Small contract assemblers lay beads of sealant and adhesive on housings, lamps and control boxes by hand. The beads vary, and the work ties up a skilled person. They need a benchtop three-axis glue dispenser that repeats a taught path while the operator loads the next piece. They buy through dealers and have no service technician. An operator must be able to teach a path at the machine and change a cartridge by hand, and a local fitter must be able to replace worn parts with catalogue ones.

The machine stands open on a bench in a dry workshop. Glue will drip, and drips must not reach the machine's guides. It is a mid-priced product: cost matters, but not at the expense of an even bead.

The maker is a small machine builder working mainly in aluminium. It has no budget for moulds or casting tools.

| Need | Target or limit |
|---|---|
| Volume | 500 a year |
| Travel | 300 × 300 mm level, 100 mm upright |
| Speed | 600 mm/s level, 350 mm/s upright |
| Load | 10 kg of work; 5 kg of tooling on the head besides the glue |
| Repeatability | ±0.05 mm |
| Work height, with fixture | 90 mm |
| Glue | 310 ml cartridges, 49 × 216 mm, S15 nose, up to 6 bar |
| Bench space, hand-held items and mains plug aside | 700 × 700 mm |
| Height under a shelf, head raised | 900 mm |
| Mass | 45 kg, for a two-person lift |
| Supply | 220 V, 350 W; shop air by 6 mm tube |
| Emergency stop or power loss | head stays up, glue pressure is released |

**Design reasoning**

## What the bead asks of the machine

Three load cases size the drives. Masses are estimates.

- Fore and aft: 10 kg of work plus 1.5 kg of table. At 4 m/s² this takes 11.5 × 4 = 46 N.
- Across: about 12 kg of head, slide and tooling, so 12 × 4 = 48 N.
- Upright: 2.85 kg with a full cartridge weighs 28 N, and 5 kg more makes 77 N.

Allow some 10 N for friction on each axis. The holder is a small pressure vessel at 6 bar.

## Move the work or the bridge?

| Choice | At the brief's limits | Verdict |
|---|---|---|
| Fixed bridge, moving table | 46 N to accelerate the work | chosen |
| Moving bridge over fixed work | about 20 kg moves: 20 × 4 = 80 N, above the motor's 73 N | loses |
| Arm on one column | the same beam loaded at its free end bends at least 16 times as far as one held at both ends and loaded in the middle | loses |
| Ball screw, 10 mm lead | 600 mm/s needs 3,600 rpm | loses |
| Belt on a 20-tooth pulley, 60 mm a turn | 600 mm/s needs 600 rpm | chosen |

The table is called Y, the bridge X and the upright slide Z. A moving table needs more depth than a moving bridge, but the bench has it.

## One drive, used three times

Each axis has a NEMA 23 stepper, a 15 mm HTD 3M belt with steel cords, two 12 mm profile rails and four guide blocks. Pulleys, idlers, bearings, guide blocks and belt stock are the same on all three. The pulley's pitch radius is 9.55 mm.

| Axis | Needed | Motor gives at full speed |
|---|---|---|
| Y, 600 mm/s | 46 + 10 = 56 N | 0.7 N m / 9.55 mm = 73 N |
| X, 600 mm/s | 48 + 10 = 58 N | 73 N |
| Z, 350 mm/s, 5 kg added | 77 + 8 + 10 = 95 N at 1 m/s² | 1.05 N m / 9.55 mm = 110 N |

Z has a power-off brake: 2 N m / 9.55 mm = 209 N against 77 N.

The X guides carry the worst moment. With 120 N hanging 170 mm in front of the rail seats, 20 N m acts on rails 56 mm apart. That is 360 N a rail, or 180 N a block. Accelerating across adds about 48 × 170 / 38 / 2 = 107 N. Together that is about 290 N, small against the dynamic rating of some 2.8 kN for blocks of this size.

A sliding tensioner shifts the idler 3 mm each way. At the motor's peak of 1.5 N m / 9.55 mm = 157 N, both strands at the idler can carry that pull, so its axle takes 2 × 157 = 314 N, plus twice the pretension left in the slack strand, which is yet to be set. Two polyurethane buffers at each end of travel are met 3 mm past the limit. They must absorb ½ × 12 × 0.6² = 2.2 J. They give about 4 mm, so the force peaks near 2 × 2.2 / 0.004 = 1.1 kN.

## A frame that squares itself

The brief rules out casting tools, while extrusion dies are far cheaper. Long pieces are therefore profiles, with screw channels, grooves and slots drawn into the section. Dowels set the cross members in the sides, the Y bed on the cross members, the columns on the sides and the beam between the columns, so the fitter doesn't have to square the axes.

The beam is 460 mm long. Travel, carriage and buffers take 300 + 76 + 62 = 438 mm, and the motor needs the rest. A closed box behind its web resists twist.

The Y cover overhangs the bed by 11 mm on each side and the saddle wraps round it, so drips land clear of the rails.

## Glue rides on the head

A holder on the frame would need a hose that follows 300 mm of X and 100 mm of Z, and thick glue loses pressure with every millimetre. The holder therefore sits just above the needle valve, with a short hose.

The tube has a 50 mm bore. At the root of the cap's thread about 1.6 mm of wall remains: 0.6 MPa × 25 / 1.6 = 9 MPa. The cap's O-ring seals on a 53 mm circle, so the cap holds 0.6 × π/4 × 53² = 1.3 kN on 11 mm of thread. The cartridge stands 14 mm out of the open tube, for the hand.

## Stopping motion and glue together

The stop button cuts the brake's current at once, so that it grips, while the drivers still hold. After 0.2 s two relays in series cut the drivers and air valves. The dispensing valve then shuts, and a normally closed dump valve vents the cartridge. Loss of mains ends in the same state.

## Leads and tubes

Y wiring stays in the base. X and Z leads rise inside the right column into the beam. Z leads and three air tubes cross in a drag chain. Keyed plugs at the bridge let a motor come off without pulling the loom. The air box on the right column is piped on the bench, and its cover carries nothing.

## Pieces

| Pieces | Material | Process, and what it asks |
|---|---|---|
| Sides, columns, console, beam, bed, Z housing and motor box, covers, carriages, buffer blocks | aluminium 6063-T6 | extruded, then machined; stock is left on the rail seats and the carriages' seating faces |
| Cross members, table, tool plate, end plates, tensioners, lugs, belt anchors | aluminium 6061-T6 | bar or plate, mostly milled; Y end plates laser-cut |
| Holder tube, cap, base, outlet adapter | aluminium 6061-T6 | turned; two grooves milled along the cap's thread |
| Holder bracket and rings | aluminium 6061-T6 | milled |
| Column caps, motor lids | aluminium 5052-H32 | laser-cut, flat |
| Floor, rear panel | galvanised steel DX51D | laser-cut; bare for earthing |
| Decks, air box and cover | steel DC01 | laser-cut, bent, powder coated |
| Flags, belt keepers, chain bracket, console caps | stainless steel 304 | laser-cut, bent where needed |
| Idler axles | 42CrMo4 | turned from hexagon bar |
| Ring bushes | acetal | turned |

Motors, rails, belts, dispensing valve, regulators, power supply, drivers, chain and teach pendant are bought. The motion card is made for this machine; its two relays are bought, and plug into sockets on it.

## Building and servicing it

1. Join cross members and sides, then add the console.
2. Build the Y unit on the bench and set it on its dowels. Fit decks, cover and table.
3. Close the base from below with the floor, which carries the electrics.
4. Fit the left column, the X unit, then the right column.
5. Hang the Z unit, then fit the chain, head, air box and rear panel.

The Y belt is tensioned from the front, with the end plate off and the cover slid back. The X belt's jack is reached by a key through the open air box and the column. With the rear panel off, the decks slide out and open the base.

## Check against the brief

| Target | Verdict |
|---|---|
| 500 a year | suits profiles and machining; the 14 dies are not costed |
| Travel | met: 300 × 300 × 100 mm |
| 600 mm/s level | met by calculation, with 15 N spare on X; the drag of chain and tubes is to be tested |
| 350 mm/s upright | met by calculation with a cartridge: 28 + 4 + 10 = 42 N of 110 N at 1.25 m/s²; missed with 5 kg more: starting and stopping at 1 m/s² within 100 mm, it peaks at √(1 × 0.1) = 0.32 m/s. I keep the ramp that low because a stall would go unnoticed. Once Z has the encoder named below, its ramp must rise to 1.25 m/s²: √(1.25 × 0.1) = 0.35 m/s, for 77 + 10 + 10 = 97 N of the motor's 110 N |
| 10 kg and 5 kg | met by calculation: 56 N of 73 N on Y, 95 N of 110 N on Z; see bed sag below |
| ±0.05 mm | to be tested; one microstep is 60 / 6,400 = 0.009 mm |
| 90 mm work height | met: the raised needle is 107 mm above the table |
| Cartridge, 6 bar | fits; pressure to be tested |
| 700 × 700 mm | met without the guard named below: about 610 × 625 mm with the rear lead; the guard must fit in the 90 × 75 mm left |
| 900 mm height | met: about 790 mm to the top of the air tube. A cartridge must be changed with the head down, where it reaches 602 + 15 + 216 = 833 mm |
| 45 kg | estimated 37 kg; to be weighed |
| 220 V, 350 W; 6 mm air tube | met by calculation: drivers 6.6 A and the rest 1 A at 24 V make 182 W, or some 215 W from the mains at 85% efficiency; the air inlet takes 6 mm tube |
| Head stays up | the brake holds 209 N against 77 N; any drop before it grips when the mains fails is to be tested |
| Pressure released | provided; venting time to be tested |
| Even bead | to be tested: glue flows steadily, so the bead thickens where the path slows; if too much, corners must be taught rounder |
| Drips | kept off the Y guides by the cover's overhang; the other guides lie above the needle, behind covers |
| Teaching, cartridge change | provided: a pendant, and a cap turned by hand |
| Catalogue spares | met for belts, guides, bearings, valve, relays and the holder's O-rings; missed for the motion card, which comes from the maker. Flat seals would be maker's parts too, so cap and base have seats for O-rings, 50 × 3 and 22 × 3 mm. For the outlet's FKM sleeve, 12 × 6 mm and 12 mm long, a catalogue source must be found. Question to the buyer: may the card itself, which doesn't wear, stay a maker's part? |
| Mid price | not costed; parts, dies and assembly must be priced before release |

Weak spots, all still open:

- The steppers run without encoders, so a stall goes unnoticed until the next homing. X and Y must therefore home before each piece, so that a stall spoils only one. On Z the head could then fall with its brake open, so that motor needs an encoder, and a driver whose alarm cuts the brake's current. The motor box has only 1 mm free behind the brake, so it must grow deeper, and the drag chain close behind it must move back onto a ledge, as it already lies at the beam's rear edge. How the Z leads then reach the chain from the beam, with the encoder's lead among them, is to be worked out.
- The needle reaches 195 mm behind the table's middle but only 105 mm in front, so large work sits off-centre. The buyer must be asked whether that suits the work.
- The bed alone sags about 0.15 mm under full load at mid-span. The bolted rails reduce that, and bead height must be checked there. If it suffers, the bed needs a third cross member under its middle.
- The air around the cartridge presses the O-ring under it inward, and the ring's seat has a wall only on the outside. Squeeze and friction must hold it; that they do at 6 bar is to be tested. If they don't, the seat needs an inner wall, for which (22 − 20) / 2 = 1 mm is free beside the neck's thread.
- Nothing locks the holder's cap under pressure. The operator must press stop and watch the gauge fall first. Whoever forgets could have a plain cap fly off, so two grooves along its thread let the air out once the seal lifts. That is 0.6 mm up, or 2 mm if the pressure pushes the O-ring after the tube's end, through the 4.4 − 3 = 1.4 mm of play in its undercut. After two full turns, 3 mm, 10 of the 11 mm of thread still hold. The grooves open 2 × 5.7 = 11 mm², the supply tube's 2.5 mm bore 4.9 mm². With the supply left on, these areas alone would leave 7 × 4.9 / 11 = 3 bar absolute, so 2 bar on the gauge and 0.2 × π/4 × 53² = 0.44 kN on the cap, which could still fly off if turned further. The supply tube's length lowers that. That the grooves pass more air than it brings, and how far the pressure then falls, is to be tested. The tube also needs a one-way throttle, free toward the dump valve: a 1 mm bore, 0.8 mm², gives 7 × 0.8 / 11 = 0.5 bar absolute, less than the air outside, so hardly any pressure would stay.
- Nothing guards the table and head, driven with up to 157 N, while the operator loads the next piece beside them. A fence or a light curtain that stops the drives must be added; which of them suits the open bench is for the buyer to say.

The model below still lacks the Z encoder, its driver, the deeper motor box, the chain's ledge, the throttle and the guard. All of them must be made before I release it.

design.py (build123d, millimetres) builds the pieces and their assembly, and ends with product, the parts list, where each made piece names the folder of its shop programs. Its other words: bodies: what moves as one, the first standing still; joins: how the copies of a body hold; joints: a tree, each at 0 in the pose drawn; loops: pins that close a linkage; couples: gears, screws, belts and cables; cables: drawn only; order: each copy with the way it comes from, and how far; show: about six seconds of the product at work; beside: lies by the product; yearly: how many are made in a year; spec: the ratings, loads, sizes and flows of such a product; drives: what moves each axis; tools: tool points with their payload. Part 1 of 4:

FILE: design.py
"""Benchtop three-axis glue dispenser: 300 x 300 x 100 mm of travel, belt drives, a head for 310 ml cartridges."""

import functools
import math
from collections import defaultdict
from contextlib import contextmanager
from dataclasses import dataclass

from build123d import *


UP, DOWN, RIGHT, LEFT, BACK, FRONT = (0, 0, 1), (0, 0, -1), (1, 0, 0), (-1, 0, 0), (0, 1, 0), (0, -1, 0)
BOTH = (-1, 1)

# Threads and screw holes
G18 = 9.728  # pipe thread G1/8, ISO 228
NOSE_D = 15  # cartridge nose S15 x 2.5
PITCH = {3: 0.5, 4: 0.7, 5: 0.8, 6: 1, G18: 0.907, NOSE_D: 2.5}
CORE = {3: 2.5, 4: 3.3, 5: 4.2, 6: 5, G18: 8.8, NOSE_D: 12.5}
CLEAR = {3: 3.4, 4: 4.5, 5: 5.5, 6: 6.6}
SINK = {3: 6.2, 4: 8, 5: 10}  # counterbores for ISO 4762
CLINCH = {3: (4.2, 6.3, 1.5), 4: (5.4, 7.9, 2), 5: (6.4, 8.7, 2)}  # self-clinching nuts: hole, body, height
DOWEL_TIGHT, DOWEL_FREE, DOWEL_PILOT, DOWEL_IN = 3.98, 4.03, 3.8, 7  # for ISO 2338 4 x 12
PORT_DEEP = 14  # tapped length of an extrusion's screw port
THIN, THICK = 1.5, 2  # the two sheet gauges

# Base
HALF, DEPTH, BASE_LOW, BASE_TOP = 230, 502, 17, 132
SIDE_W, SIDE_SKIRT, SIDE_WALL = 22, 5, 4
SLOT_Z, SLOT_GAP, SLOT_LIP, SLOT_W, SLOT_DEEP = (35, 117), 8.2, 4.5, 16, 13.5  # profile groove 8
SIDE_PORT_Z, SIDE_PORT_IN = (47.5, 104.5), 11
RIB_Z, RIB_PITCH, RIB_COUNT = 60, 4, 9
STRIP_L, STRIP_SUNK, STRIP_T, STRIP_BARB = 393, 1, 1, 0.4  # the slots' cover strips end short of the columns
DECK_Z, DECK_GROOVE, DECK_IN, DECK_PLAY = 128.5, 1.9, 3, 0.3
DECK_LIP, DECK_LIP_HALF, DECK_SCREW, DECK_STUD_Y = 20, 72, (55, 118), 450  # lip for the rear panel's screws, and earth stud
BEND_RELIEF = (2, 4.5)  # beside a lip in thin sheet: width, depth
CROSS_W, CROSS_H, CROSS_Z, CROSS_Y, CROSS_SCREWS = 40, 20, 107, (0, 360), (10, 30)
CROSS_HALF = HALF - SIDE_W
NOTCH_W, NOTCH_DEEP = 30, 11  # room for the Y tensioner
FLOOR_HALF, FLOOR_FRONT, FLOOR_Z = 221.5, -22, BASE_LOW - THICK
FLOOR_SCREW_X, FLOOR_SCREW_Y = 215, (30, 180, 330, 480)
FEET = [(s * 192, y) for s in BOTH for y in (25, 470)]
WAY_Y, WAY_W, WAY_L, WAY_Z = 467.5, 20, 44, (76, 468)  # cable way through the right side and column

# Console
CONSOLE_HALF, CONSOLE_WALL, CONSOLE_LIP = HALF - THICK, 3, 7
BROW_Y, NOSE_Y, NOSE_Z, APRON_Y, APRON_Z, SLOPE = -29, -74, 84, -51, 63, 33
CONSOLE_PORTS = [((-21, 125.5), 270), ((-4.5, 103), 180), ((-68.5, 91), 20), ((-4.5, 42), 180), ((-45, 23), 45)]  # place, way of the slit
CONSOLE_SCREW_X, CONSOLE_SUNK, CONSOLE_FLOOR_X, CONSOLE_FLOOR_Y = (-180, -90, 90, 180), 2, (-150, 0, 150), -14
KEY_PITCH, KEY_DOWN = 50, 26
STOP_X = -111
BUTTON_X = [STOP_X + k * KEY_PITCH for k in (-1, 1, 2)]
BUTTON_HOLE, STOP_HOLE = 19.2, 16.2
APRON_KEYS_Z, ROCKER_X, SOCKET_X = 39, -122, 136
ROCKER_CUT, SOCKET_CUT, SOCKET_POSTS = (30.4, 22.2), (19.5, 11), 25  # DE-9 socket: posts 25 apart
SLOPE_FACE = Plane((0, BROW_Y, BASE_TOP), RIGHT, (0, -math.sin(math.radians(SLOPE)), math.cos(math.radians(SLOPE))))

# Electrics in the base
SUPPLY_AT, SUPPLY_HOLES = (-140, 230), (150, 50)
DRIVER_X, DRIVER_Y, DRIVER_HOLES = 140, {"Y": 110, "X": 225, "Z": 340}, 112
CARD_AT, CARD_SIZE, CARD_R, CARD_T, CARD_POST = (0, 170), (110, 170), 3, 1.6, 8
CARD_HOLES = [(x, y) for x in (-50, 50) for y in (-80, 0, 80)]
CARD_PLUGS = {
    "supply": (-47, 62), "Y power": (47, 22), "X power": (47, 42), "Z power": (47, 62),
    "Y step": (48, -58), "X step": (48, -38), "Z step": (48, -18),
    "start": (-36, -78), "home": (-24, -78), "pause": (-12, -78), "stop": (4, -78), "Y switch": (21, -78), "pendant": (36, -78),
    "fan": (-36, 78), "X switch": (-22, 78), "Z switch": (-7, 78), "brake": (8, 78), "air box": (24, 78),
}
REAR_Z, INLET_X, FAN_X, GLAND_X, EARTH_AT = 72, -180, -90, 180, (-145, 45)
FLOOR_EARTH, CONSOLE_EARTH, FRAME_EARTH_X, CLIP_X, CLIP_CABLE = (-110, 385), (-90, 0, 30), -100, -165, (11, 4.2)
INLET_CUT, FAN_HOLES = (27.5, 32), 50  # IEC 60320 C14 inlet; 60 mm fan
VENT_W, VENT_L, VENT_PITCH = 4, 50, 8

# Columns
COLUMN_W, COLUMN_D, COLUMN_Y, COLUMN_TOP, COLUMN_CAP = 35, 100, 405, 503, 2
COLUMN_INNER, COLUMN_OUTER = 5, 3  # walls
COLUMN_CELLS = [(5, 23.5), (26.5, 50), (52.5, 73.5), (76.5, 98)]
SLEEVE_D, SLEEVE_L = 7, COLUMN_W - COLUMN_INNER  # the beam's screws clamp the inner wall through these sleeves
COLUMN_GROOVES, GROOVE_W, GROOVE_DEEP = (6.5, 19, 50, 81, 93.5), 3, 0.8
COLUMN_BOLTS, COLUMN_PORTS, COLUMN_PORT_X, PLUG_HOLE = (13, 87), (25, 75), 18, 12
COLUMN_LINES, LINE_W, LINE_DEEP = (7, 28), 1, 0.4  # fine grooves of the profiles
COLUMN_DOWEL_Z = 22

# What the three drives share. Each has its own frame: x runs from the motor's axis to the idler, z = 0 is the rail seat
WEB_BACK, WEB_FRONT, PAD_TOP, PAD_IN = -8, -3, 1, 20
RAIL_Y, RAIL_W, RAIL_H, RAIL_PITCH = 28, 12, 8, 25  # miniature profile rail 12
SEAT_Y = 27.5  # buffer blocks and lead ways stand on this line of the rail seats
BLOCK_TOP, BLOCK_L, BLOCK_W, BLOCK_HOLES = 13, 34.7, 27, (15, 20)
PLATE_TOP, TUNNEL_TOP, TUNNEL_HALF, SCREW_SEAT = 23, 19, 13.5, 18
EDGE_Y, EDGE_W, EDGE_H = RAIL_Y + BLOCK_W / 2, 2, 2  # each carriage's reference edge, against the blocks of the first rail
MOTOR_SIDE, MOTOR_L, MOTOR_BOLTS, MOTOR_PILOT, MOTOR_FLANGE, SHAFT_D, SHAFT_FLAT = 56.4, 64, 47.14, 38.1, 5, 8, 3.5  # NEMA 23
MOTOR_TORQUE, MOTOR_PULL_OUT, BRAKE_L = 1.5, {350: 1.05, 600: 0.7}, 23  # N m: holding, and on 24 V at so many turns a minute
BELT_PITCH, TEETH, BELT_W, BELT_LOW = 3, 20, 15, 1.5  # HTD 3M
PITCH_R = TEETH * BELT_PITCH / (2 * math.pi)
BELT_LAND, BELT_BACK, BELT_TOOTH = 9.17, 10.35, 1.15
WHEEL_H, WHEEL_FLANGE, HUB_D, HUB_L = 18, 23, 16, 6
BEARING_D, BEARING_BORE, BEARING_W, BEARING_Z = 13, 5, 4, (0, 11.5)  # ball bearing 695
AXLE_HEX, AXLE_THREAD_L, AXLE_SHOULDER, AXLE_TOP, AXLE_SLOT, TAKE_UP = 8, 9, 7.5, 15.3, 13, 6
TENSIONER_X, TENSIONER_W, TENSIONER_T, TENSIONER_SCREWS, JACK_DEEP = (-40, 18), 20, 10, (-32, -18), 10
LUG_X, LUG_L, LUG_W, LUG_SCREWS = 27, 10, 26, 8
JACK_Z, KEY_HOLE = WEB_BACK - TENSIONER_T / 2, 6.6
POST_X, POST_WINDOW, Y_LUG_X = (16, 28), (19, 26, 3), 37  # the Y tensioner's post, its window in the web, and its lug on the web's face
ANCHOR_L, ANCHOR_BACK, ANCHOR_SCREWS, ANCHOR_GROOVE = 42, -3, (16, 2.5), 2
KEEPER_T, KEEPER_LOW, KEEPER_LIP, KEEPER_SCREWS = 1, -0.5, 6, 6
FLAG_T, FLAG_W, FLAG_L, FLAG_LOW, FLAG_HIGH, FLAG_SCREWS = 1, 14, 20, 9.5, 22, 3.5
SWITCH_OUT, SWITCH_SCREWS, SWITCH_SCREW_Y, SWITCH_WAY = 18, 9, 24.5, 12  # the way passes a 3-pole XH plug, 11.3 across corners
BUFFER_D, BUFFER_L, BUFFER_PLATE, BUFFER_STUD, OVERRUN = 10, 15, 1, 6, 3  # a pair meets the carriage's end 3 past the travel, and gives 4 under 2.5 J
STOP_L, STOP_W, STOP_FOOT, STOP_SCREW, STOP_EAR, STOP_STEP, STOP_TAP = 13, 12, 13, 6, 8, 5, 8  # the buffers' block
BUFFER_SEATS = [(0, s * (SINK[5] + STOP_EAR) / 2, (BLOCK_TOP + PLATE_TOP) / 2) for s in BOTH]
MOTOR_WINDOW, WINDOW_R = 62, 6.5


@dataclass(frozen=True)
class Drive:
    """One belt axis. All lengths run from the motor's axis."""
    name: str
    origin: tuple
    along: tuple
    out: tuple
    ends: tuple  # of the extrusion
    idler: float
    drawn: float  # the carriage's middle
    travel: tuple  # its nearest and farthest place
    half: float  # half the carriage's length
    blocks: float  # guide blocks, each side of its middle
    home: int  # 1: it homes at the idler, -1: at the motor
    lead: float  # hole for the home switch's lead
    anchor: float = 0  # the belt's anchor, off the carriage's middle

    @property
    def frame(self):
        return Location(Plane(self.origin, self.along, self.out))

    @property
    def reach(self):  # the blocks' ends at both ends of the travel
        return self.travel[0] - self.blocks - BLOCK_L / 2, self.travel[1] + self.blocks + BLOCK_L / 2

    @property
    def rail_length(self):
        return round(self.reach[1] - self.reach[0] + 2 * OVERRUN + 1)

    @property
    def rail_middle(self):
        return sum(self.travel) / 2

    @property
    def rail_holes(self):
        count = (self.rail_length - 10) // RAIL_PITCH + 1
        return [self.rail_middle + (k - (count - 1) / 2) * RAIL_PITCH for k in range(count)]

    @property
    def stops(self):  # the buffer blocks; each one's x points away from the carriage
        return [Pos(end + s * (self.half + OVERRUN + BUFFER_L), self.home * SEAT_Y, 0) * Rot(0, 0, 90 - 90 * s) for end, s in zip(self.travel, BOTH)]

    @property
    def way(self):
        return self.lead, -self.home * SEAT_Y, 0

    def over_anchor(self, holes, z):
        return [(self.anchor + x, y, z) for x, y in holes]

    @property
    def switch(self):
        return self.travel[self.home > 0] + self.home * (self.half + SWITCH_OUT)

    @property
    def block_holes(self):
        return [(a * self.blocks + b * BLOCK_HOLES[0] / 2, c * RAIL_Y + d * BLOCK_HOLES[1] / 2) for a in BOTH for b in BOTH for c in BOTH for d in BOTH]


HEAD_X, BEAM_Z = 160, 450
Y = Drive("Y", (0, 466, 135), FRONT, UP, (-30, 466), 417, 366, (66, 366), 50, 32, 1, 434)
X = Drive("X", (-197, 429, BEAM_Z), RIGHT, FRONT, (-33, 427), 390, 357, (57, 357), 38, 19, 1, 413, -12)
Z = Drive("Z", (HEAD_X, 352, 551), DOWN, FRONT, (-46, 260), 222, 144, (44, 144), 35, 17.5, -1, -37)  # at its lowest the needle is 7 over the table

# Y unit
BED_HALF, BED_TOP, BED_WALL, BED_PORT, BED_SCREW_Y = 50, 8, 8, (46, 4), 39
HOOD_HALF, HOOD_TOP, HOOD_LOW, HOOD_WALL, HOOD_PORT = 61, 27, 14.5, 2.5, (57, 22.5)
Y_END_T, Y_END_LOW = 6, -3
SADDLE_HALF, SADDLE_TOP, SADDLE_FOOT, SADDLE_SCREWS = 76, 32, 1, (30, 69)
TABLE_L, TABLE_W, TABLE_T, TABLE_GRID = 150, 200, 10, 30

# X unit
BEAM_HALF, BEAM_FRONT, BEAM_BACK, BEAM_FLANGE, BEAM_WALL, BEAM_LIP = 52, 17, -74.5, 4, 3, 7
BEAM_PORT_Y, BEAM_PORTS = 48, (12, -22, -70)
BEAM_DOWEL = (44.5, -11)
BEAM_WAY = (408, 32, 24)  # slot in the top for the Z cables: place, length and width
LID_HALF, LID_SCREWS = (32, 43), (24, 38)  # over the X motor
FACE_L, FACE_HALF, FACE_FLAT, FACE_T, FACE_EDGE, FACE_SCREW, FACE_LINE = 516, 42.5, 30, 6, 2, 16.5, 27
ARM_IN, ARM_OUT, ARM_TOP, ARM_SCREWS, ARM_DOWEL = 44, 54, 37, (15, 49), 30

# Z unit
MAST_HALF, MAST_FRONT, MAST_BACK, MAST_WALL, MAST_LIP, MAST_REAR_WALL = 49, 12.5, -40, 3.5, 5, 5
MAST_PORTS, MAST_GROOVES = [(s * 43, z) for s in BOTH for z in (-11, -32)], (-25, -17, -1)
SHIELD_HALF, SHIELD_FLAT, SHIELD_BACK, SHIELD_FRONT, SHIELD_T, SHIELD_SCREW = 41, 30, 24, 31, 3, 14
Z_END_T = 7
CASE_HALF, CASE_BACK, CASE_WALL, CASE_L = 38, -99, 3, 88
CASE_PORTS, CASE_GROOVES = [(s * 33.5, z) for s in BOTH for z in (-45, -94.5)], (-52, -66, -80)
Z_TOP_SCREWS, Z_BOTTOM_SCREWS = {4: MAST_PORTS, 3: CASE_PORTS}, {4: MAST_PORTS}  # the end plates' screws by thread
CASE_NOTCH = (15.5, 22, 12, 5.5)  # for the cables: place, width, depth, corner
GUARD_T, GUARD_LIP = 1, 1  # edge guards of the cable ways
SLIDER_IN, SLIDER_HALF, SLIDER_TOP, SLIDER_SCREWS = 41.8, 51, 34, (17, 46.4)
TOOL_W, TOOL_T, TOOL_Z, TOOL_ROWS = 106, 10, (234, 441), 4
TOOL_Y = Z.origin[1] - SLIDER_TOP - TOOL_T  # the tool plate's face
SLIDER_Z = Z.origin[2] - Z.drawn
TOOL_TAP_X, TOOL_TAP_Z = (-30, 0, 30), (432, 408, 384)

# Drag chain 15 x 40
LINK_PITCH, LINK_W, LINK_H, LINK_TURN, LINK_END = 22.5, 50, 20, 30, 28
CHAIN_Y, CHAIN_START, LINKS_LYING, LINKS_ROLLING, CHAIN_SCREWS = 478, 161.5, 9, 13, (19, 10)
SHELF_L, SHELF_T, SHELF_DROP, SHELF_SCREWS = 24, 3, 33, (16, 27)
COMB_X, COMB_Y, COMB_DOWN, TIE_X = (23.5, 25.5, 31), (2, 16), (2.6, 4.6), (27, 29.5)  # the tongues in the chain's ends, to which the leads are tied


def chain_turns(rolled=0):
    """The bend at each rolling link's pin, once so many links have been laid down."""
    last = rolled + 180 // LINK_TURN
    return [LINK_TURN * max(0, min(k + 0.5, last) - max(k - 0.5, rolled)) for k in range(LINKS_ROLLING)]


def chain_pins():
    """The place of each link, from the fixed end, and then that of the moving end."""
    place, places = Location((CHAIN_START, CHAIN_Y, BEAM_Z + BEAM_HALF + LINK_H / 2), (0, 180, 0)), []
    for turn in [0] * LINKS_LYING + chain_turns() + [0]:
        places.append(place := place * Rot(0, turn, 0))
        place = place * Pos(LINK_PITCH, 0, 0)
    return places


PINS = chain_pins()
SHELF_AT = (PINS[-1].position.X + CHAIN_SCREWS[0], Z.origin[1] - CASE_BACK, PINS[-1].position.Z - LINK_H / 2)

# Cartridge holder
BRACKET_W, BRACKET_T, BRACKET_Z, BRACKET_SLOT_X, BRACKET_SLOT_Z, RING_SCREW_X = 76, 12, (386, 559), 15, (404, 504), 30
RING_T, RING_D, RING_BORE, RING_MIDDLE, RING_CORNER, RING_CHAMFER = 11, 70, 58, 36, 5, 0.5
BUSH_BORE, BUSH_FLANGE, BUSH_TIGHT = 55.3, (62, 1.5), 0.1
RING_Z = (BRACKET_Z[0], BRACKET_Z[1] - RING_T)
HOLDER_AT = (HEAD_X - (TOOL_W - BRACKET_W) / 2, TOOL_Y - BRACKET_T - RING_MIDDLE, 374)  # the tube's lower end
TUBE_D, TUBE_BORE, TUBE_L, FINE_PITCH, TUBE_THREAD_L = 55, 50, 228, 1.5, 14  # takes a 310 ml cartridge, 49 x 216, which stands 14 out of it for the hand
FOOT_THREAD, FOOT_PITCH, FOOT_THREAD_L, FOOT_LEAD, FOOT_SEAT, FOOT_SEAT_L = 52, 1, 11.5, (50.9, 1), 50.2, 28
CAP_D, CAP_H, CAP_CORE, GASKET_SQUEEZE = 62, 35, 53.4, 0.6
CAP_SEAL, NOSE_SEAL = (50, 3), (22, 3)  # O-rings: bore and thickness
CAP_VENT_D, CAP_VENT_R = 6, 26  # two grooves along the cap's thread: the cutter, and its distance from the middle
CAP_DEEP, CAP_RELIEF, CAP_ROOM = 15.4, (55.8, 4.4), (50.2, 28)  # the seal's shoulder, the undercut that keeps the seal, and room for the cartridge's end
PLUG_FLANGE, PLUG_H, PLUG_THREAD, PLUG_RELIEF, PLUG_GROOVE = 3, 25, (3, 10), 49.8, (46.8, 14, 3)  # O-ring 46.5 x 2
NOSE_SEAT_D, NOSE_SEAT_SUNK = 27.8, 1.7
CARTRIDGE_D, CARTRIDGE_L, NOSE_L = 49, 216, 15
ADAPTER_FLATS, ADAPTER_L, ADAPTER_CONE, ADAPTER_BORE, ADAPTER_TAPS, ADAPTER_Z = 24, 74, (16, 23, 30), 6, (8, 13), 321
ADAPTER_SHOULDER = HOLDER_AT[2] - PLUG_FLANGE - ADAPTER_Z
NECK_THREAD, NECK_CORE, NECK_RELIEF = 20, 18.9, (18.5, 2)  # M20 x 1: the adapter stays in the base, set with thread locker, and the cartridge is screwed into it
ADAPTER_FLOOR, OUTLET_GASKET = ADAPTER_L - ADAPTER_TAPS[1] - 3 * PITCH[NOSE_D], (12, 12)  # the gasket is squeezed 15%

# Dispensing valve, measured from the underside of its fluid body
VALVE_SIDE, VALVE_BODY, VALVE_BARREL, VALVE_SCREWS, VALVE_INLET, VALVE_PORTS, VALVE_LIFT = 25, 29, (50, 96), (7.5, 22), 10, (62, 82), 2
VALVE_AT = (HEAD_X, TOOL_Y - VALVE_SIDE / 2, TOOL_Z[0])
NEEDLE_TIP, GLUE_TILT, AIR_TILT = -50, 40, 40
GLUE_ELBOW, AIR_ELBOW = (12, 22), (9, 17)  # how far each stands out, and how far its mouth reaches

# Air box, measured from its lower front corner at the column
AIR_AT, AIR_W, AIR_D, AIR_H = (HALF + COLUMN_W, 392, 313), 76, 100, 180
GAUGE_Z, PURGE_Z, REGULATOR_Z = 126, 76, 28
TOP_GAUGE, TOP_REGULATOR = (49, 28), (50, 75)  # for the valve's air
GAUGE_HOLE, PURGE_HOLE, REGULATOR_HOLE, BULKHEAD_HOLE = 40.2, 12.2, 30.2, 12.2
AIR_MOUNTS = [(y, z) for y in (48, 70) for z in (20, 115)]
AIR_LIP, AIR_LIP_X, AIR_LIP_Y, AIR_LIP_Z, AIR_GAP = 16, 66, (20, 60), (30, 150), 0.5  # the cover's lips and their screws
AIR_OUTLETS, AIR_INLET, AIR_GLAND = [(13, y) for y in (35, 55, 75)], (47, 84), (26, 78)
SOLENOID_X, DUMP_X, SOLENOID_Z, SOLENOID_SCREWS = 18, 46, 100, 10

# Teach pendant. Unplugged, it lies on the bench beside the base
PENDANT_AT, PENDANT_L, PENDANT_HEAD, PENDANT_GRIP, PENDANT_SEAM, PENDANT_H = (300, 170, 0), 220, (110, 135), (90, 100), 14, 32  # head and grip: width, and where it ends
PENDANT_PLUG_AT, DE9_HOOD = (410, 220), (33, 16, 30)


# ---------------------------------------------------------------- Features


def facing(point, way):
    return Location(Plane(point, z_dir=way))


def at_height(points, z):
    return [(x, y, z) for x, y in points]


def patch(x0, x1, y0, y1, radius=0, mode=Mode.ADD):
    """A rectangle between limits, in the open sketch."""
    with Locations(((x0 + x1) / 2, (y0 + y1) / 2)):
        if radius:
            RectangleRounded(abs(x1 - x0), abs(y1 - y0), radius, mode=mode)
        else:
            Rectangle(abs(x1 - x0), abs(y1 - y0), mode=mode)


def block(x0, x1, y0, y1, z0, z1, mode=Mode.ADD):
    with Locations(((x0 + x1) / 2, (y0 + y1) / 2, (z0 + z1) / 2)):
        Box(abs(x1 - x0), abs(y1 - y0), abs(z1 - z0), mode=mode)


def rod(d, z0, z1, mode=Mode.ADD):
    with Locations((0, 0, (z0 + z1) / 2)):
        Cylinder(d / 2, abs(z1 - z0), mode=mode)


def hexagon(flats, z0, z1, mode=Mode.ADD):
    with BuildSketch(Plane.XY.offset(z0)) as sketch:
        RegularPolygon(flats / 2, 6, major_radius=False)
    extrude(sketch.sketch, z1 - z0, UP, mode=mode)


def outline(*corners):
    """A sketch through corners (x, y) or (x, y, radius)."""
    with BuildSketch() as sketch:
        Polygon(*[corner[:2] for corner in corners], align=None)
        for x, y, radius in [corner for corner in corners if len(corner) == 3]:
            fillet(sketch.vertices().sort_by_distance((x, y, 0))[0], radius)
    return sketch.sketch


def mirrored(*corners):
    """The same, from its right half."""
    return outline(*corners, *[(-corner[0], *corner[1:]) for corner in reversed(corners)])


def turned(*corners):
    """Revolves corners (diameter, z) about z."""
    with BuildSketch(Plane.XZ) as sketch:
        add(outline(*[(corner[0] / 2, *corner[1:]) for corner in corners]))
    revolve(sketch.sketch, Axis.Z)


def screw_port(at, slit, size=4, boss=0):
    """An extruded screw channel at the tap's core size, open over 60 degrees."""
    with Locations(Location(at, slit)):
        if boss:
            Circle(boss)
        Circle(CORE[size] / 2, mode=Mode.SUBTRACT)
        Rectangle(max(boss, size) + 0.5, CORE[size] / 2, align=(Align.MIN, Align.CENTER), mode=Mode.SUBTRACT)


def drilled(points, way, d, deep):
    """Holes that open toward way."""
    with Locations(*[facing(point, way) for point in points]):
        rod(d, -deep, 0, Mode.SUBTRACT)


def tapped(points, way, size, deep):
    """Blind threads, drilled three pitches deeper."""
    drilled(points, way, size, deep)
    drilled(points, way, CORE[size], deep + 3 * PITCH[size])


def counterbored(points, way, size, sunk, through):
    drilled(points, way, CLEAR[size], through)
    drilled(points, way, SINK[size], sunk)


def countersunk(points, way, size, through):
    """For ISO 10642."""
    drilled(points, way, CLEAR[size], through)
    with Locations(*[facing(point, way) for point in points]):
        Cone(size / 2, 1.12 * size, 0.62 * size, align=(Align.CENTER, Align.CENTER, Align.MAX), mode=Mode.SUBTRACT)


def dowelled(points, way):
    drilled(points, way, DOWEL_TIGHT, DOWEL_IN + 1)
    drilled(points, way, DOWEL_PILOT, DOWEL_IN + 2.5)


def window(middle, along, way, length, width, radius, deep):
    """A milled opening with round corners, or a slot."""
    with BuildSketch(Plane(middle, along, way)) as sketch:
        if 2 * radius < width:
            RectangleRounded(length, width, radius)
        else:
            SlotOverall(length, width)
    extrude(sketch.sketch, deep, -Vector(way), mode=Mode.SUBTRACT)


def port_mouths(ports, end):
    return [(end, y, z) for y, z in ports]


def tapped_ports(ports, ends, size=4):
    """Threads in both ends of a profile that lies along x."""
    for end, way in zip(ends, (LEFT, RIGHT)):
        drilled(port_mouths(ports, end), way, size, PORT_DEEP)


# ---------------------------------------------------------------- Base


def side_section(inward):
    with BuildSketch(Plane.XZ) as section:
        add(outline((0, BASE_LOW - SIDE_SKIRT, 1), (inward * 8, BASE_LOW - SIDE_SKIRT), (inward * 8, BASE_LOW), (inward * SIDE_W, BASE_LOW), (inward * SIDE_W, BASE_TOP), (0, BASE_TOP, 1.5)))
        for z in SLOT_Z:
            patch(0, inward * SLOT_DEEP, z - SLOT_GAP / 2, z + SLOT_GAP / 2, mode=Mode.SUBTRACT)
            patch(inward * SLOT_LIP, inward * SLOT_DEEP, z - SLOT_W / 2, z + SLOT_W / 2, 1, Mode.SUBTRACT)
        patch(inward * SIDE_WALL, inward * (SIDE_W - SIDE_WALL), SIDE_PORT_Z[0] + 2.5, SIDE_PORT_Z[1] - 2.5, 2, Mode.SUBTRACT)
        for z, slit in zip(SIDE_PORT_Z, (90, 270)):
            screw_port((inward * SIDE_PORT_IN, z), slit)
        patch(inward * 10, inward * 16, BASE_TOP - 4, BASE_TOP, mode=Mode.SUBTRACT)  # groove along the top
        patch(inward * (SIDE_W - DECK_IN), inward * SIDE_W, DECK_Z, DECK_Z + DECK_GROOVE, mode=Mode.SUBTRACT)
        with Locations(*[(0, RIB_Z + k * RIB_PITCH) for k in range(RIB_COUNT)]):
            Rectangle(0.8, RIB_PITCH / 2, mode=Mode.SUBTRACT)
    return section.sketch


def side_ports(inward):
    return [(inward * SIDE_PORT_IN, DEPTH, z) for z in SIDE_PORT_Z]


def cross_screws(x):
    return [(x, y + step, SLOT_Z[1]) for y in CROSS_Y for step in CROSS_SCREWS]


def cross_dowels(x):
    return [(x, y + CROSS_W / 2, SLOT_Z[1]) for y in CROSS_Y]


def column_dowels(x):
    return [(x, COLUMN_Y + y, COLUMN_DOWEL_Z) for y in COLUMN_BOLTS]


def base_side(inward):
    """Its outer face lies on x = 0."""
    with BuildPart() as side:
        extrude(side_section(inward), DEPTH, BACK)
        drilled(cross_screws(inward * SIDE_W), (inward, 0, 0), CLEAR[4], SIDE_W - SLOT_DEEP)
        drilled(cross_dowels(inward * SIDE_W), (inward, 0, 0), DOWEL_FREE, SIDE_W - SLOT_DEEP)
        dowelled(column_dowels(0), (-inward, 0, 0))
        tapped([(inward * (HALF - FLOOR_SCREW_X), y, BASE_LOW) for y in FLOOR_SCREW_Y], DOWN, 4, 7.5)
        drilled(side_ports(inward), BACK, 4, PORT_DEEP)
        if inward < 0:
            window((0, WAY_Y, WAY_Z[0]), UP, RIGHT, WAY_L, WAY_W, WINDOW_R, SIDE_W)
    return side.part


def make_left_side():
    return base_side(1)


def make_right_side():
    return base_side(-1)


BED_SCREWS = [(s * BED_SCREW_Y, y, 0) for s in BOTH for y in CROSS_SCREWS]
BED_DOWEL = (BED_SCREW_Y, CROSS_W / 2, CROSS_H)


def cross_member(front):
    with BuildPart() as bar:
        block(-CROSS_HALF, CROSS_HALF, 0, CROSS_W, 0, CROSS_H)
        for s in BOTH:
            tapped([(s * CROSS_HALF, y, CROSS_H / 2) for y in CROSS_SCREWS], (s, 0, 0), 4, PORT_DEEP)
            drilled([(s * CROSS_HALF, CROSS_W / 2, CROSS_H / 2)], (s, 0, 0), DOWEL_TIGHT, DOWEL_IN + 2)
        counterbored(BED_SCREWS, DOWN, 4, 4, CROSS_H)
        dowelled([BED_DOWEL], UP)
        tapped([(x, CROSS_W / 2, 0) for x in ([CLIP_X] if front else [CLIP_X, FRAME_EARTH_X])], DOWN, 4, 8)
        if front:
            block(-NOTCH_W / 2, NOTCH_W / 2, 0, CROSS_W, CROSS_H - NOTCH_DEEP, CROSS_H, Mode.SUBTRACT)
            counterbored([(x, CROSS_W, CROSS_H / 2) for x in CONSOLE_SCREW_X], BACK, 5, CONSOLE_SUNK, CROSS_W)
            drilled([(-SEAT_Y, Y.origin[1] - Y.lead, 0)], DOWN, SWITCH_WAY, CROSS_H)
    return bar.part


def make_front_cross_member():
    return cross_member(True)


def make_rear_cross_member():
    return cross_member(False)


def console_outline():
    nose_top = BASE_TOP - (BROW_Y - NOSE_Y) * math.tan(math.radians(SLOPE))
    return outline((0, BASE_LOW), (0, BASE_TOP), (BROW_Y, BASE_TOP, 10), (NOSE_Y, nose_top, 8), (NOSE_Y, NOSE_Z, 8), (APRON_Y, APRON_Z, 8), (APRON_Y, BASE_LOW, 4))


def console_section():
    room = offset(console_outline(), -CONSOLE_WALL)
    with BuildSketch(Plane.YZ.offset(-CONSOLE_HALF)) as section:
        add(console_outline())
        add(room, mode=Mode.SUBTRACT)
        patch(-CONSOLE_WALL, 0, 44, 100, mode=Mode.SUBTRACT)  # open toward the base
        patch(-CONSOLE_LIP, 0, 100, BASE_TOP)
        patch(-CONSOLE_LIP, 0, BASE_LOW, 40)
        patch(FLOOR_FRONT, 0, BASE_LOW, BASE_LOW + 2 * CONSOLE_WALL)
        for at, slit in CONSOLE_PORTS:
            screw_port(at, slit, boss=4.2)
    return section.sketch


def on_slope(x):
    return SLOPE_FACE.location * Pos(x, -KEY_DOWN, 0)


def make_console():
    with BuildPart() as console:
        extrude(console_section(), 2 * CONSOLE_HALF, RIGHT)
        tapped_ports([at for at, slit in CONSOLE_PORTS], (-CONSOLE_HALF, CONSOLE_HALF))
        drilled([on_slope(x).position for x in BUTTON_X], SLOPE_FACE.z_dir, BUTTON_HOLE, CONSOLE_WALL)
        drilled([on_slope(STOP_X).position], SLOPE_FACE.z_dir, STOP_HOLE, CONSOLE_WALL)
        window((ROCKER_X, APRON_Y, APRON_KEYS_Z), RIGHT, FRONT, *ROCKER_CUT, 1.6, CONSOLE_WALL)
        window((SOCKET_X, APRON_Y, APRON_KEYS_Z), RIGHT, FRONT, *SOCKET_CUT, 2, CONSOLE_WALL)
        drilled([(SOCKET_X + s * SOCKET_POSTS / 2, APRON_Y, APRON_KEYS_Z) for s in BOTH], FRONT, 3, CONSOLE_WALL)
        drilled([(x, 0, SLOT_Z[1]) for x in CONSOLE_SCREW_X], BACK, 5, CONSOLE_LIP)
        drilled([CONSOLE_EARTH], BACK, 4, CONSOLE_LIP)
        drilled([(x, CONSOLE_FLOOR_Y, BASE_LOW) for x in CONSOLE_FLOOR_X], DOWN, 4, 2 * CONSOLE_WALL)
    return console.part


def make_console_cap():
    with BuildPart() as cap:
        with BuildSketch():
            add(console_outline())
            with Locations(*[at for at, slit in CONSOLE_PORTS]):
                Circle(CLEAR[4] / 2, mode=Mode.SUBTRACT)
        extrude(amount=THICK)
    return cap.part


DECK_HALF, DECK_X = (CROSS_HALF - BED_HALF) / 2 + DECK_IN - DECK_PLAY, (CROSS_HALF + BED_HALF) / 2
DECK_SCREWS = [(a * DECK_X + b * DECK_SCREW[0], DECK_SCREW[1]) for a in BOTH for b in BOTH]


def angle_section(t, leg, rise):
    """A sheet bent at a radius of its thickness, from its outer corner: one leg along x, one along y."""
    return outline((0, 0, 2 * t), (leg, 0), (leg, t), (t, t, t), (t, rise), (0, rise))


def make_deck():
    """One of the two halves, in the grooves of a side and of the Y bed, and screwed to the rear panel; with that off it slides out and opens the base."""
    wide, deep = BEND_RELIEF
    with BuildPart() as deck:
        with BuildSketch():
            patch(-DECK_HALF, DECK_HALF, DECK_PLAY, DEPTH - DECK_PLAY, 1)
            patch(-DECK_LIP_HALF - wide, DECK_LIP_HALF + wide, DEPTH - deep, DEPTH, mode=Mode.SUBTRACT)
        extrude(amount=THIN)
        with BuildSketch(Plane((0, DEPTH, THIN), FRONT, RIGHT)):
            add(angle_section(THIN, deep, DECK_LIP))
        extrude(amount=DECK_LIP_HALF, both=True)
        drilled([(s * DECK_SCREW[0], DEPTH, DECK_SCREW[1] - DECK_Z) for s in BOTH], BACK, CLINCH[4][0], THIN)
        drilled([(0, DECK_STUD_Y, THIN)], UP, 4, THIN)
    return deck.part


FLOOR_SCREWS = [(s * FLOOR_SCREW_X, y) for s in BOTH for y in FLOOR_SCREW_Y] + [(x, CONSOLE_FLOOR_Y) for x in CONSOLE_FLOOR_X]
SUPPLY_SCREWS = [(SUPPLY_AT[0] + a * SUPPLY_HOLES[1] / 2, SUPPLY_AT[1] + b * SUPPLY_HOLES[0] / 2) for a in BOTH for b in BOTH]
DRIVER_SCREWS = [(DRIVER_X + s * DRIVER_HOLES / 2, y) for y in DRIVER_Y.values() for s in BOTH]
CARD_SCREWS = [(CARD_AT[0] + x, CARD_AT[1] + y) for x, y in CARD_HOLES]


def make_floor():
    with BuildPart() as floor:
        with BuildSketch():
            patch(-FLOOR_HALF, FLOOR_HALF, FLOOR_FRONT, DEPTH + THICK, 2)
            for points, d in ((FLOOR_SCREWS + SUPPLY_SCREWS + [FLOOR_EARTH], CLEAR[4]), (DRIVER_SCREWS, CLINCH[4][0]), (FEET, CLINCH[5][0]), (CARD_SCREWS, CLINCH[3][0])):
                with Locations(*points):
                    Circle(d / 2, mode=Mode.SUBTRACT)
            with Locations((0, 40)), GridLocations(VENT_PITCH, 0, 21, 1):  # air inlet
                SlotOverall(VENT_L, VENT_W, 90, mode=Mode.SUBTRACT)
        extrude(amount=THICK)
    return floor.part


REAR_SCREWS = [(s * (HALF - SIDE_PORT_IN), z) for s in BOTH for z in SIDE_PORT_Z]
FAN_SCREWS = [(FAN_X + a * FAN_HOLES / 2, REAR_Z + b * FAN_HOLES / 2) for a in BOTH for b in BOTH]


def make_rear_panel():
    # Drawn flat, its inner face up
    with BuildPart() as panel:
        with BuildSketch():
            patch(-HALF, HALF, BASE_LOW, BASE_TOP, 2)
            for points, d in ((REAR_SCREWS + DECK_SCREWS + FAN_SCREWS + [EARTH_AT], CLEAR[4]), ([(GLAND_X, REAR_Z)], BULKHEAD_HOLE)):
                with Locations(*points):
                    Circle(d / 2, mode=Mode.SUBTRACT)
            with Locations((INLET_X, REAR_Z)):
                RectangleRounded(*INLET_CUT, 1.5, mode=Mode.SUBTRACT)
            for step in range(-3, 4):  # the fan's grille
                with Locations((FAN_X + step * 7, REAR_Z)):
                    SlotOverall(round(2 * math.sqrt(27**2 - (step * 7) ** 2)), VENT_W, 90, mode=Mode.SUBTRACT)
        extrude(amount=THICK)
    return panel.part


# ---------------------------------------------------------------- Columns

BEAM_SCREWS = [(X.origin[1] - z, BEAM_Z + s * BEAM_PORT_Y) for z in BEAM_PORTS for s in BOTH]
BEAM_DOWELS = [(s * BEAM_DOWEL[0], BEAM_DOWEL[1]) for s in BOTH]
X_JACK = (X.origin[1] - JACK_Z, BEAM_Z)  # a key reaches it through the open air box and the right column


def column_section(outward):
    with BuildSketch(Plane.XY.offset(BASE_LOW)) as section:
        patch(0, outward * COLUMN_W, 0, COLUMN_D, 1.5)
        for y0, y1 in COLUMN_CELLS:
            patch(outward * COLUMN_INNER, outward * (COLUMN_W - COLUMN_OUTER), y0, y1, 0.4, Mode.SUBTRACT)
        for y, slit in zip(COLUMN_PORTS, (90, 270)):
            screw_port((outward * COLUMN_PORT_X, y), slit, boss=4)
        with Locations(*[(x, y) for x in (0, outward * COLUMN_W) for y in COLUMN_GROOVES]):
            Rectangle(2 * GROOVE_DEEP, GROOVE_W, mode=Mode.SUBTRACT)
        with Locations(*[(outward * x, 0) for x in COLUMN_LINES]):
            Rectangle(LINE_W, 2 * LINE_DEEP, mode=Mode.SUBTRACT)
    return section.sketch


def column_ports(outward):
    return [(outward * COLUMN_PORT_X, y, COLUMN_TOP) for y in COLUMN_PORTS]


def column(outward):
    """Its inner face lies on x = 0, its front on y = 0."""
    outer, out, inward = outward * COLUMN_W, (outward, 0, 0), (-outward, 0, 0)
    with BuildPart() as post:
        extrude(column_section(outward), COLUMN_TOP - BASE_LOW, UP)
        drilled([(outer, y, z) for y in COLUMN_BOLTS for z in SLOT_Z], out, PLUG_HOLE, COLUMN_OUTER)
        drilled([(0, y, z) for y in COLUMN_BOLTS for z in SLOT_Z], inward, CLEAR[6], COLUMN_INNER)
        drilled([(0, y, COLUMN_DOWEL_Z) for y in COLUMN_BOLTS] + [(0, X.origin[1] - z - COLUMN_Y, BEAM_Z + y) for y, z in BEAM_DOWELS], inward, DOWEL_FREE, COLUMN_INNER)
        drilled([(outer, y - COLUMN_Y, z) for y, z in BEAM_SCREWS], out, CLEAR[4], COLUMN_W)
        drilled([(outer, y - COLUMN_Y, z) for y, z in BEAM_SCREWS], out, SLEEVE_D + 0.1, COLUMN_OUTER)
        drilled([(outward * COLUMN_PORT_X, 0, BEAM_Z + s * FACE_SCREW) for s in BOTH], FRONT, 4, COLUMN_CELLS[0][0])
        drilled(column_ports(outward), UP, 4, PORT_DEEP)
        if outward > 0:
            for z in WAY_Z:
                window((0, WAY_Y - COLUMN_Y, z), UP, inward, WAY_L, WAY_W, WINDOW_R, COLUMN_INNER)
            drilled([(outer, AIR_AT[1] + y - COLUMN_Y, AIR_AT[2] + z) for y, z in AIR_MOUNTS], out, 3, COLUMN_OUTER)
            drilled([(outer, X_JACK[0] - COLUMN_Y, X_JACK[1])], out, KEY_HOLE, COLUMN_W)
    return post.part


def make_left_column():
    return column(-1)


def make_right_column():
    return column(1)


def make_column_cap():
    with BuildPart() as cap:
        with BuildSketch():
            patch(0, COLUMN_W, -COLUMN_D / 2, COLUMN_D / 2, 1.5)
            with Locations(*[(COLUMN_PORT_X, y - COLUMN_D / 2) for y in COLUMN_PORTS]):
                Circle(CLEAR[4] / 2, mode=Mode.SUBTRACT)
        extrude(amount=COLUMN_CAP)
    return cap.part


# ---------------------------------------------------------------- What the drives share

MOTOR_SCREWS = [(a * MOTOR_BOLTS / 2, b * MOTOR_BOLTS / 2) for a in BOTH for b in BOTH]
SEATS = [(PAD_IN, RAIL_Y + RAIL_W / 2), (-RAIL_Y - RAIL_W / 2 - 1, -PAD_IN)]  # the first rail lies against its shoulder, the second floats


def web(half):
    """The web that carries the rails, with stock on both seats."""
    add(mirrored((half, WEB_BACK), (half, PAD_TOP), (PAD_IN, PAD_TOP), (PAD_IN, WEB_FRONT)))


def web_slots(drive):
    """Middle and width of the slots in which the tensioner slides."""
    return [(drive.idler, AXLE_SLOT)] + [(drive.idler + x, CLEAR[4]) for x in TENSIONER_SCREWS]


def lug_x(drive):
    return drive.idler + (Y_LUG_X if drive is Y else LUG_X)


def stop_screws(drive, z):
    return [(place * Pos(STOP_SCREW, 0, z)).position for place in drive.stops]


def drive_features(drive):
    """Rail seats, and the holes for rails, motor, tensioner, buffers and home switch."""
    for y0, y1 in SEATS:
        block(*drive.ends, y0, y1, 0, PAD_TOP, Mode.SUBTRACT)
    switch = [(drive.switch + s * SWITCH_SCREWS, -drive.home * SWITCH_SCREW_Y, 0) for s in BOTH]
    drilled([(x, s * RAIL_Y, 0) for x in drive.rail_holes for s in BOTH] + switch, UP, 3, -WEB_BACK)
    drilled([(x, y, 0) for x, y in MOTOR_SCREWS], UP, 4, -WEB_BACK)
    drilled(stop_screws(drive, 0), UP, 5, -WEB_BACK)
    drilled([(0, 0, 0)], UP, MOTOR_PILOT + 0.1, -WEB_BACK)
    drilled([drive.way], UP, SWITCH_WAY, -WEB_BACK)
    drilled([(lug_x(drive), s * LUG_SCREWS, 0) for s in BOTH], UP, CLEAR[4], -WEB_BACK)
    for x, width in web_slots(drive):
        window((x, 0, 0), RIGHT, UP, width + TAKE_UP, width, width / 2, -WEB_BACK)


def flag_screws(drive, out=0):
    return [(drive.home * (drive.half + out), -drive.home * RAIL_Y + s * FLAG_SCREWS, SCREW_SEAT) for s in BOTH]


TUNNEL = [(TUNNEL_HALF, TUNNEL_TOP), (TUNNEL_HALF, BLOCK_TOP)]


def carriage_section(half_section, stock=0):
    """stock: on the faces that seat, and on the reference edge."""
    top = max(z for y, z in half_section)
    with BuildSketch(Plane.YZ) as section:
        add(mirrored(*[(y, z + stock * ((z == top) - (z == BLOCK_TOP))) for y, z in TUNNEL + half_section]))
        patch(EDGE_Y - stock, EDGE_Y + EDGE_W, BLOCK_TOP - EDGE_H, BLOCK_TOP)
    return section.sketch


def carriage(drive, half_section, top, screws, dowels):
    """A carriage that sits on four blocks, bridges the belt and reaches round the cover with two arms."""
    with BuildPart() as body:
        extrude(carriage_section(half_section), drive.half, both=True)
        counterbored([(x, y, PLATE_TOP) for x, y in drive.block_holes], UP, 3, PLATE_TOP - SCREW_SEAT, PLATE_TOP - BLOCK_TOP)
        countersunk(drive.over_anchor(ANCHOR_HOLES, PLATE_TOP), UP, 3, PLATE_TOP - TUNNEL_TOP)
        drilled(drive.over_anchor(KEEPER_HOLES, PLATE_TOP), UP, CLEAR[6], PLATE_TOP - TUNNEL_TOP)  # for the heads of the keeper's screws
        tapped(flag_screws(drive), (drive.home, 0, 0), 3, 6)
        tapped([(x, y, top) for x, y in screws], UP, 4, 10)
        dowelled([(x, y, top) for x, y in dowels], UP)
    return body.part


def four(x, y):
    return [(a * x, b * y) for a in BOTH for b in BOTH]


def make_tensioner():
    """It slides behind the web and carries the idler's axle."""
    with BuildPart() as slide:
        block(*TENSIONER_X, -TENSIONER_W / 2, TENSIONER_W / 2, -TENSIONER_T, 0)
        drilled([(0, 0, 0)], UP, 6, TENSIONER_T)
        drilled([(x, 0, 0) for x in TENSIONER_SCREWS], UP, 4, TENSIONER_T)
        tapped([(TENSIONER_X[1], 0, -TENSIONER_T / 2)], RIGHT, 4, JACK_DEEP)
    return slide.part


POST_TOP = WEB_FRONT + TENSIONER_T - WEB_BACK


def make_y_tensioner():
    """Its post reaches up through the web, so that the jack screw is turned from the front. For that the front end plate comes off, and the cover is slid back from the two clamp screws."""
    with BuildPart() as slide:
        block(TENSIONER_X[0], POST_X[1], -TENSIONER_W / 2, TENSIONER_W / 2, -TENSIONER_T, 0)
        block(*POST_X, -TENSIONER_W / 2, TENSIONER_W / 2, 0, POST_TOP)
        drilled([(0, 0, 0)], UP, 6, TENSIONER_T)
        drilled([(x, 0, 0) for x in TENSIONER_SCREWS], UP, 4, TENSIONER_T)
        drilled([(POST_X[1], 0, POST_TOP - TENSIONER_T / 2)], RIGHT, 4, POST_X[1] - POST_X[0])
    return slide.part


def stop_section():
    inner, outer = SINK[5] / 2, SINK[5] / 2 + STOP_EAR
    return Plane.YZ * mirrored((STOP_W / 2, 0), (STOP_W / 2, STOP_STEP), (outer, STOP_STEP), (outer, PLATE_TOP), (inner, PLATE_TOP), (inner, STOP_FOOT))


def make_buffer_block():
    """Its foot stands in the rail seat; an ear on each side of its screw carries a buffer."""
    with BuildPart() as stop:
        extrude(stop_section(), STOP_L, RIGHT)
        tapped(BUFFER_SEATS, LEFT, 4, STOP_TAP)
        drilled([(STOP_SCREW, 0, STOP_FOOT)], UP, CLEAR[5], STOP_FOOT)
    return stop.part


def make_jack_lug():
    with BuildPart() as lug:
        block(-LUG_L / 2, LUG_L / 2, -LUG_W / 2, LUG_W / 2, -TENSIONER_T, 0)
        drilled([(0, s * LUG_SCREWS, 0) for s in BOTH], UP, 4, TENSIONER_T)
        drilled([(LUG_L / 2, 0, -TENSIONER_T / 2)], RIGHT, CLEAR[4], LUG_L)
    return lug.part


AXLE_JOURNAL = BEARING_BORE - 0.01
AXLE_RELIEF, AXLE_HEX_TOP, AXLE_TAP = (4.6, 2), -1, 7


def make_idler_axle():
    with BuildPart() as axle:
        low = WEB_BACK - AXLE_THREAD_L
        turned((0, low), (4.8, low), (6, low + 0.6), (6, WEB_BACK - AXLE_RELIEF[1]), (AXLE_RELIEF[0], WEB_BACK - AXLE_RELIEF[1]), (AXLE_RELIEF[0], WEB_BACK), (AXLE_SHOULDER, WEB_BACK),
               (AXLE_SHOULDER, 0), (AXLE_JOURNAL, 0), (AXLE_JOURNAL, AXLE_TOP - 0.3), (AXLE_JOURNAL - 0.6, AXLE_TOP), (0, AXLE_TOP))
        hexagon(AXLE_HEX, WEB_BACK, AXLE_HEX_TOP)
        tapped([(0, 0, AXLE_TOP)], UP, 3, AXLE_TAP)
    return axle.part


ANCHOR_TEETH = [(k + 0.5) * BELT_PITCH - ANCHOR_L / 2 for k in range(ANCHOR_L // BELT_PITCH)]
ANCHOR_HOLES, KEEPER_HOLES = ([(s * x, ANCHOR_SCREWS[1]) for s in BOTH] for x in (ANCHOR_SCREWS[0], KEEPER_SCREWS))
ANCHOR_TOP, BELT_MIDDLE = TUNNEL_TOP - KEEPER_T, BELT_LOW + BELT_W / 2

def make_belt_anchor():
    """It hangs under the carriage, inside the loop; seven teeth of each belt end lie in its grooves."""
    with BuildPart() as anchor:
        block(-ANCHOR_L / 2, ANCHOR_L / 2, ANCHOR_BACK, BELT_LAND, BELT_LOW, ANCHOR_TOP)
        with Locations(*[(x, BELT_LAND, BELT_MIDDLE) for x in ANCHOR_TEETH]):
            Box(ANCHOR_GROOVE, 2 * BELT_TOOTH + 0.1, 2 * BELT_W, mode=Mode.SUBTRACT)
        tapped(at_height(ANCHOR_HOLES + KEEPER_HOLES, ANCHOR_TOP), UP, 3, 10)
    return anchor.part


def make_belt_keeper():
    """On the bench the belt's ends are laid in the anchor's open teeth; this channel is pressed on their back, and two screws of its own close the loop. Its lip keeps the belt from sliding out."""
    t, leg, high = KEEPER_T, BELT_BACK + KEEPER_T - ANCHOR_BACK, TUNNEL_TOP - KEEPER_LOW
    with BuildPart() as keeper:
        with BuildSketch(Plane((0, BELT_BACK + t, TUNNEL_TOP), FRONT, RIGHT)):
            add(outline((0, 0, 2 * t), (leg, 0), (leg, t), (t, t, t), (t, high - t, t), (KEEPER_LIP, high - t), (KEEPER_LIP, high), (0, high, 2 * t)))
        extrude(amount=ANCHOR_L / 2, both=True)
        drilled(at_height(ANCHOR_HOLES + KEEPER_HOLES, TUNNEL_TOP), UP, CLEAR[3], t)
    return keeper.part


def make_home_flag():
    with BuildPart() as flag:
        with BuildSketch(Plane.XZ):
            add(angle_section(FLAG_T, FLAG_L, FLAG_HIGH - FLAG_LOW))
        extrude(amount=FLAG_W / 2, both=True)
        block(6, FLAG_L, 0, FLAG_W / 2, 0, FLAG_T, Mode.SUBTRACT)  # the vane passes beside the switch's back
        drilled([(FLAG_T, s * FLAG_SCREWS, SCREW_SEAT - FLAG_LOW) for s in BOTH], RIGHT, CLEAR[3], FLAG_T)
    return flag.part


# ---------------------------------------------------------------- Y unit

BED_PORTS = [(s * BED_PORT[0], BED_PORT[1]) for s in BOTH]
HOOD_PORTS = [(s * HOOD_PORT[0], HOOD_PORT[1]) for s in BOTH]
SADDLE_DOWELS = [(0, s * SADDLE_SCREWS[1]) for s in BOTH]


def bed_section():
    groove = DECK_Z - Y.origin[2]
    with BuildSketch(Plane.YZ.offset(Y.ends[0])) as section:
        web(BED_HALF)
        for s in BOTH:
            patch(s * (BED_HALF - BED_WALL), s * BED_HALF, 0, BED_TOP)
            patch(s * (BED_HALF - DECK_IN), s * BED_HALF, groove, groove + DECK_GROOVE, mode=Mode.SUBTRACT)
            screw_port((s * BED_PORT[0], BED_PORT[1]), 90 + s * 90)
    return section.sketch


def make_y_bed():
    with BuildPart() as bed:
        extrude(bed_section(), Y.ends[1] - Y.ends[0], RIGHT)
        drive_features(Y)
        tapped_ports(BED_PORTS, Y.ends)
        drilled([(Y.origin[1] - front - y, x, PAD_TOP) for front in CROSS_Y for x, y, z in BED_SCREWS], UP, 4, PAD_TOP - WEB_BACK)
        drilled([(Y.origin[1] - front - BED_DOWEL[1], BED_DOWEL[0], PAD_TOP) for front in CROSS_Y], UP, DOWEL_FREE, PAD_TOP - WEB_BACK)
        window((Y.idler + sum(POST_X) / 2, 0, 0), RIGHT, UP, *POST_WINDOW, -WEB_BACK)
    return bed.part


def hood_section():
    with BuildSketch(Plane.YZ.offset(Y.ends[0])) as section:
        add(mirrored((HOOD_HALF, HOOD_TOP, 1.5), (HOOD_HALF, HOOD_LOW), (HOOD_HALF - HOOD_WALL, HOOD_LOW), (HOOD_HALF - HOOD_WALL, HOOD_TOP - HOOD_WALL)))
        for s, port in zip(BOTH, HOOD_PORTS):
            screw_port(port, 270 - s * 45, 3, boss=3.1)
    return section.sketch


def make_y_cover():
    with BuildPart() as cover:
        extrude(hood_section(), Y.ends[1] - Y.ends[0], RIGHT)
        tapped_ports(HOOD_PORTS, Y.ends, 3)
    return cover.part


def make_y_end_plate():
    with BuildPart() as plate:
        with BuildSketch():
            patch(-HOOD_HALF, HOOD_HALF, Y_END_LOW, HOOD_TOP, 1.5)
        extrude(amount=Y_END_T)
        for ports, size in ((BED_PORTS, 4), (HOOD_PORTS, 3)):
            drilled([(x, y, Y_END_T) for x, y in ports], UP, CLEAR[size], Y_END_T)
    return plate.part


SADDLE_SECTION = [(BED_HALF - BED_WALL + 0.5, BLOCK_TOP), (BED_HALF - BED_WALL + 0.5, BED_TOP + 1), (BED_HALF + 2, BED_TOP + 1), (BED_HALF + 2, SADDLE_FOOT), (SADDLE_HALF, SADDLE_FOOT),
                  (SADDLE_HALF, SADDLE_TOP), (HOOD_HALF + 1.5, SADDLE_TOP), (HOOD_HALF + 1.5, HOOD_LOW - 1), (BED_HALF + 2, HOOD_LOW - 1), (BED_HALF + 2, PLATE_TOP)]


def make_y_saddle():
    return carriage(Y, SADDLE_SECTION, SADDLE_TOP, four(*SADDLE_SCREWS), SADDLE_DOWELS)


def make_table():
    grid = [(i * TABLE_GRID, k * TABLE_GRID) for i in range(-2, 3) for k in range(-3, 4)]
    free = [p for p in grid if min(math.dist(p, q) for q in four(*SADDLE_SCREWS) + SADDLE_DOWELS) > 12]
    with BuildPart() as table:
        with BuildSketch():
            RectangleRounded(TABLE_L, TABLE_W, 3)
        extrude(amount=TABLE_T)
        drilled([(x, y, TABLE_T) for x, y in free], UP, 4, TABLE_T)  # M4, for fixtures
        counterbored([(x, y, TABLE_T) for x, y in four(*SADDLE_SCREWS)], UP, 4, 4.5, TABLE_T)
        drilled([(x, y, TABLE_T) for x, y in SADDLE_DOWELS], UP, DOWEL_FREE, TABLE_T)
    return table.part


# ---------------------------------------------------------------- X unit

BEAM_PORT_LIST = [(s * BEAM_PORT_Y, z) for s in BOTH for z in BEAM_PORTS]
ARM_DOWELS = [(s * ARM_DOWEL, s * ARM_SCREWS[1]) for s in BOTH]
CHAIN_FOOT = [(CHAIN_START + CHAIN_SCREWS[0], CHAIN_Y + s * CHAIN_SCREWS[1]) for s in BOTH]
BEAM_WAY_AT = (BEAM_WAY[0], BEAM_HALF, X.origin[1] - WAY_Y - 1)


def beam_section():
    inner = BEAM_HALF - BEAM_FLANGE
    with BuildSketch(Plane.YZ.offset(X.ends[0])) as section:
        add(mirrored((BEAM_HALF, BEAM_BACK, 1), (BEAM_HALF, BEAM_FRONT, 1), (BEAM_HALF - BEAM_LIP, BEAM_FRONT), (BEAM_HALF - BEAM_LIP, BEAM_FRONT - 10), (inner, BEAM_FRONT - 10), (inner, WEB_BACK)))
        patch(-inner, inner, BEAM_BACK + BEAM_WALL, WEB_BACK, 2, Mode.SUBTRACT)
        web(inner)
        for s in BOTH:
            patch(s * (LID_SCREWS[1] - 4), s * inner, BEAM_BACK + BEAM_WALL, BEAM_BACK + 2 * BEAM_WALL)
            for z, slit in zip(BEAM_PORTS, (90 + s * 90, 90 + s * 90, 90 + s * 45)):
                screw_port((s * BEAM_PORT_Y, z), slit, boss=3.8 if z < 0 else 0)
            patch(s * (BEAM_DOWEL[0] - 4.5), s * inner, BEAM_DOWEL[1] - 4.5, WEB_BACK)
    return section.sketch
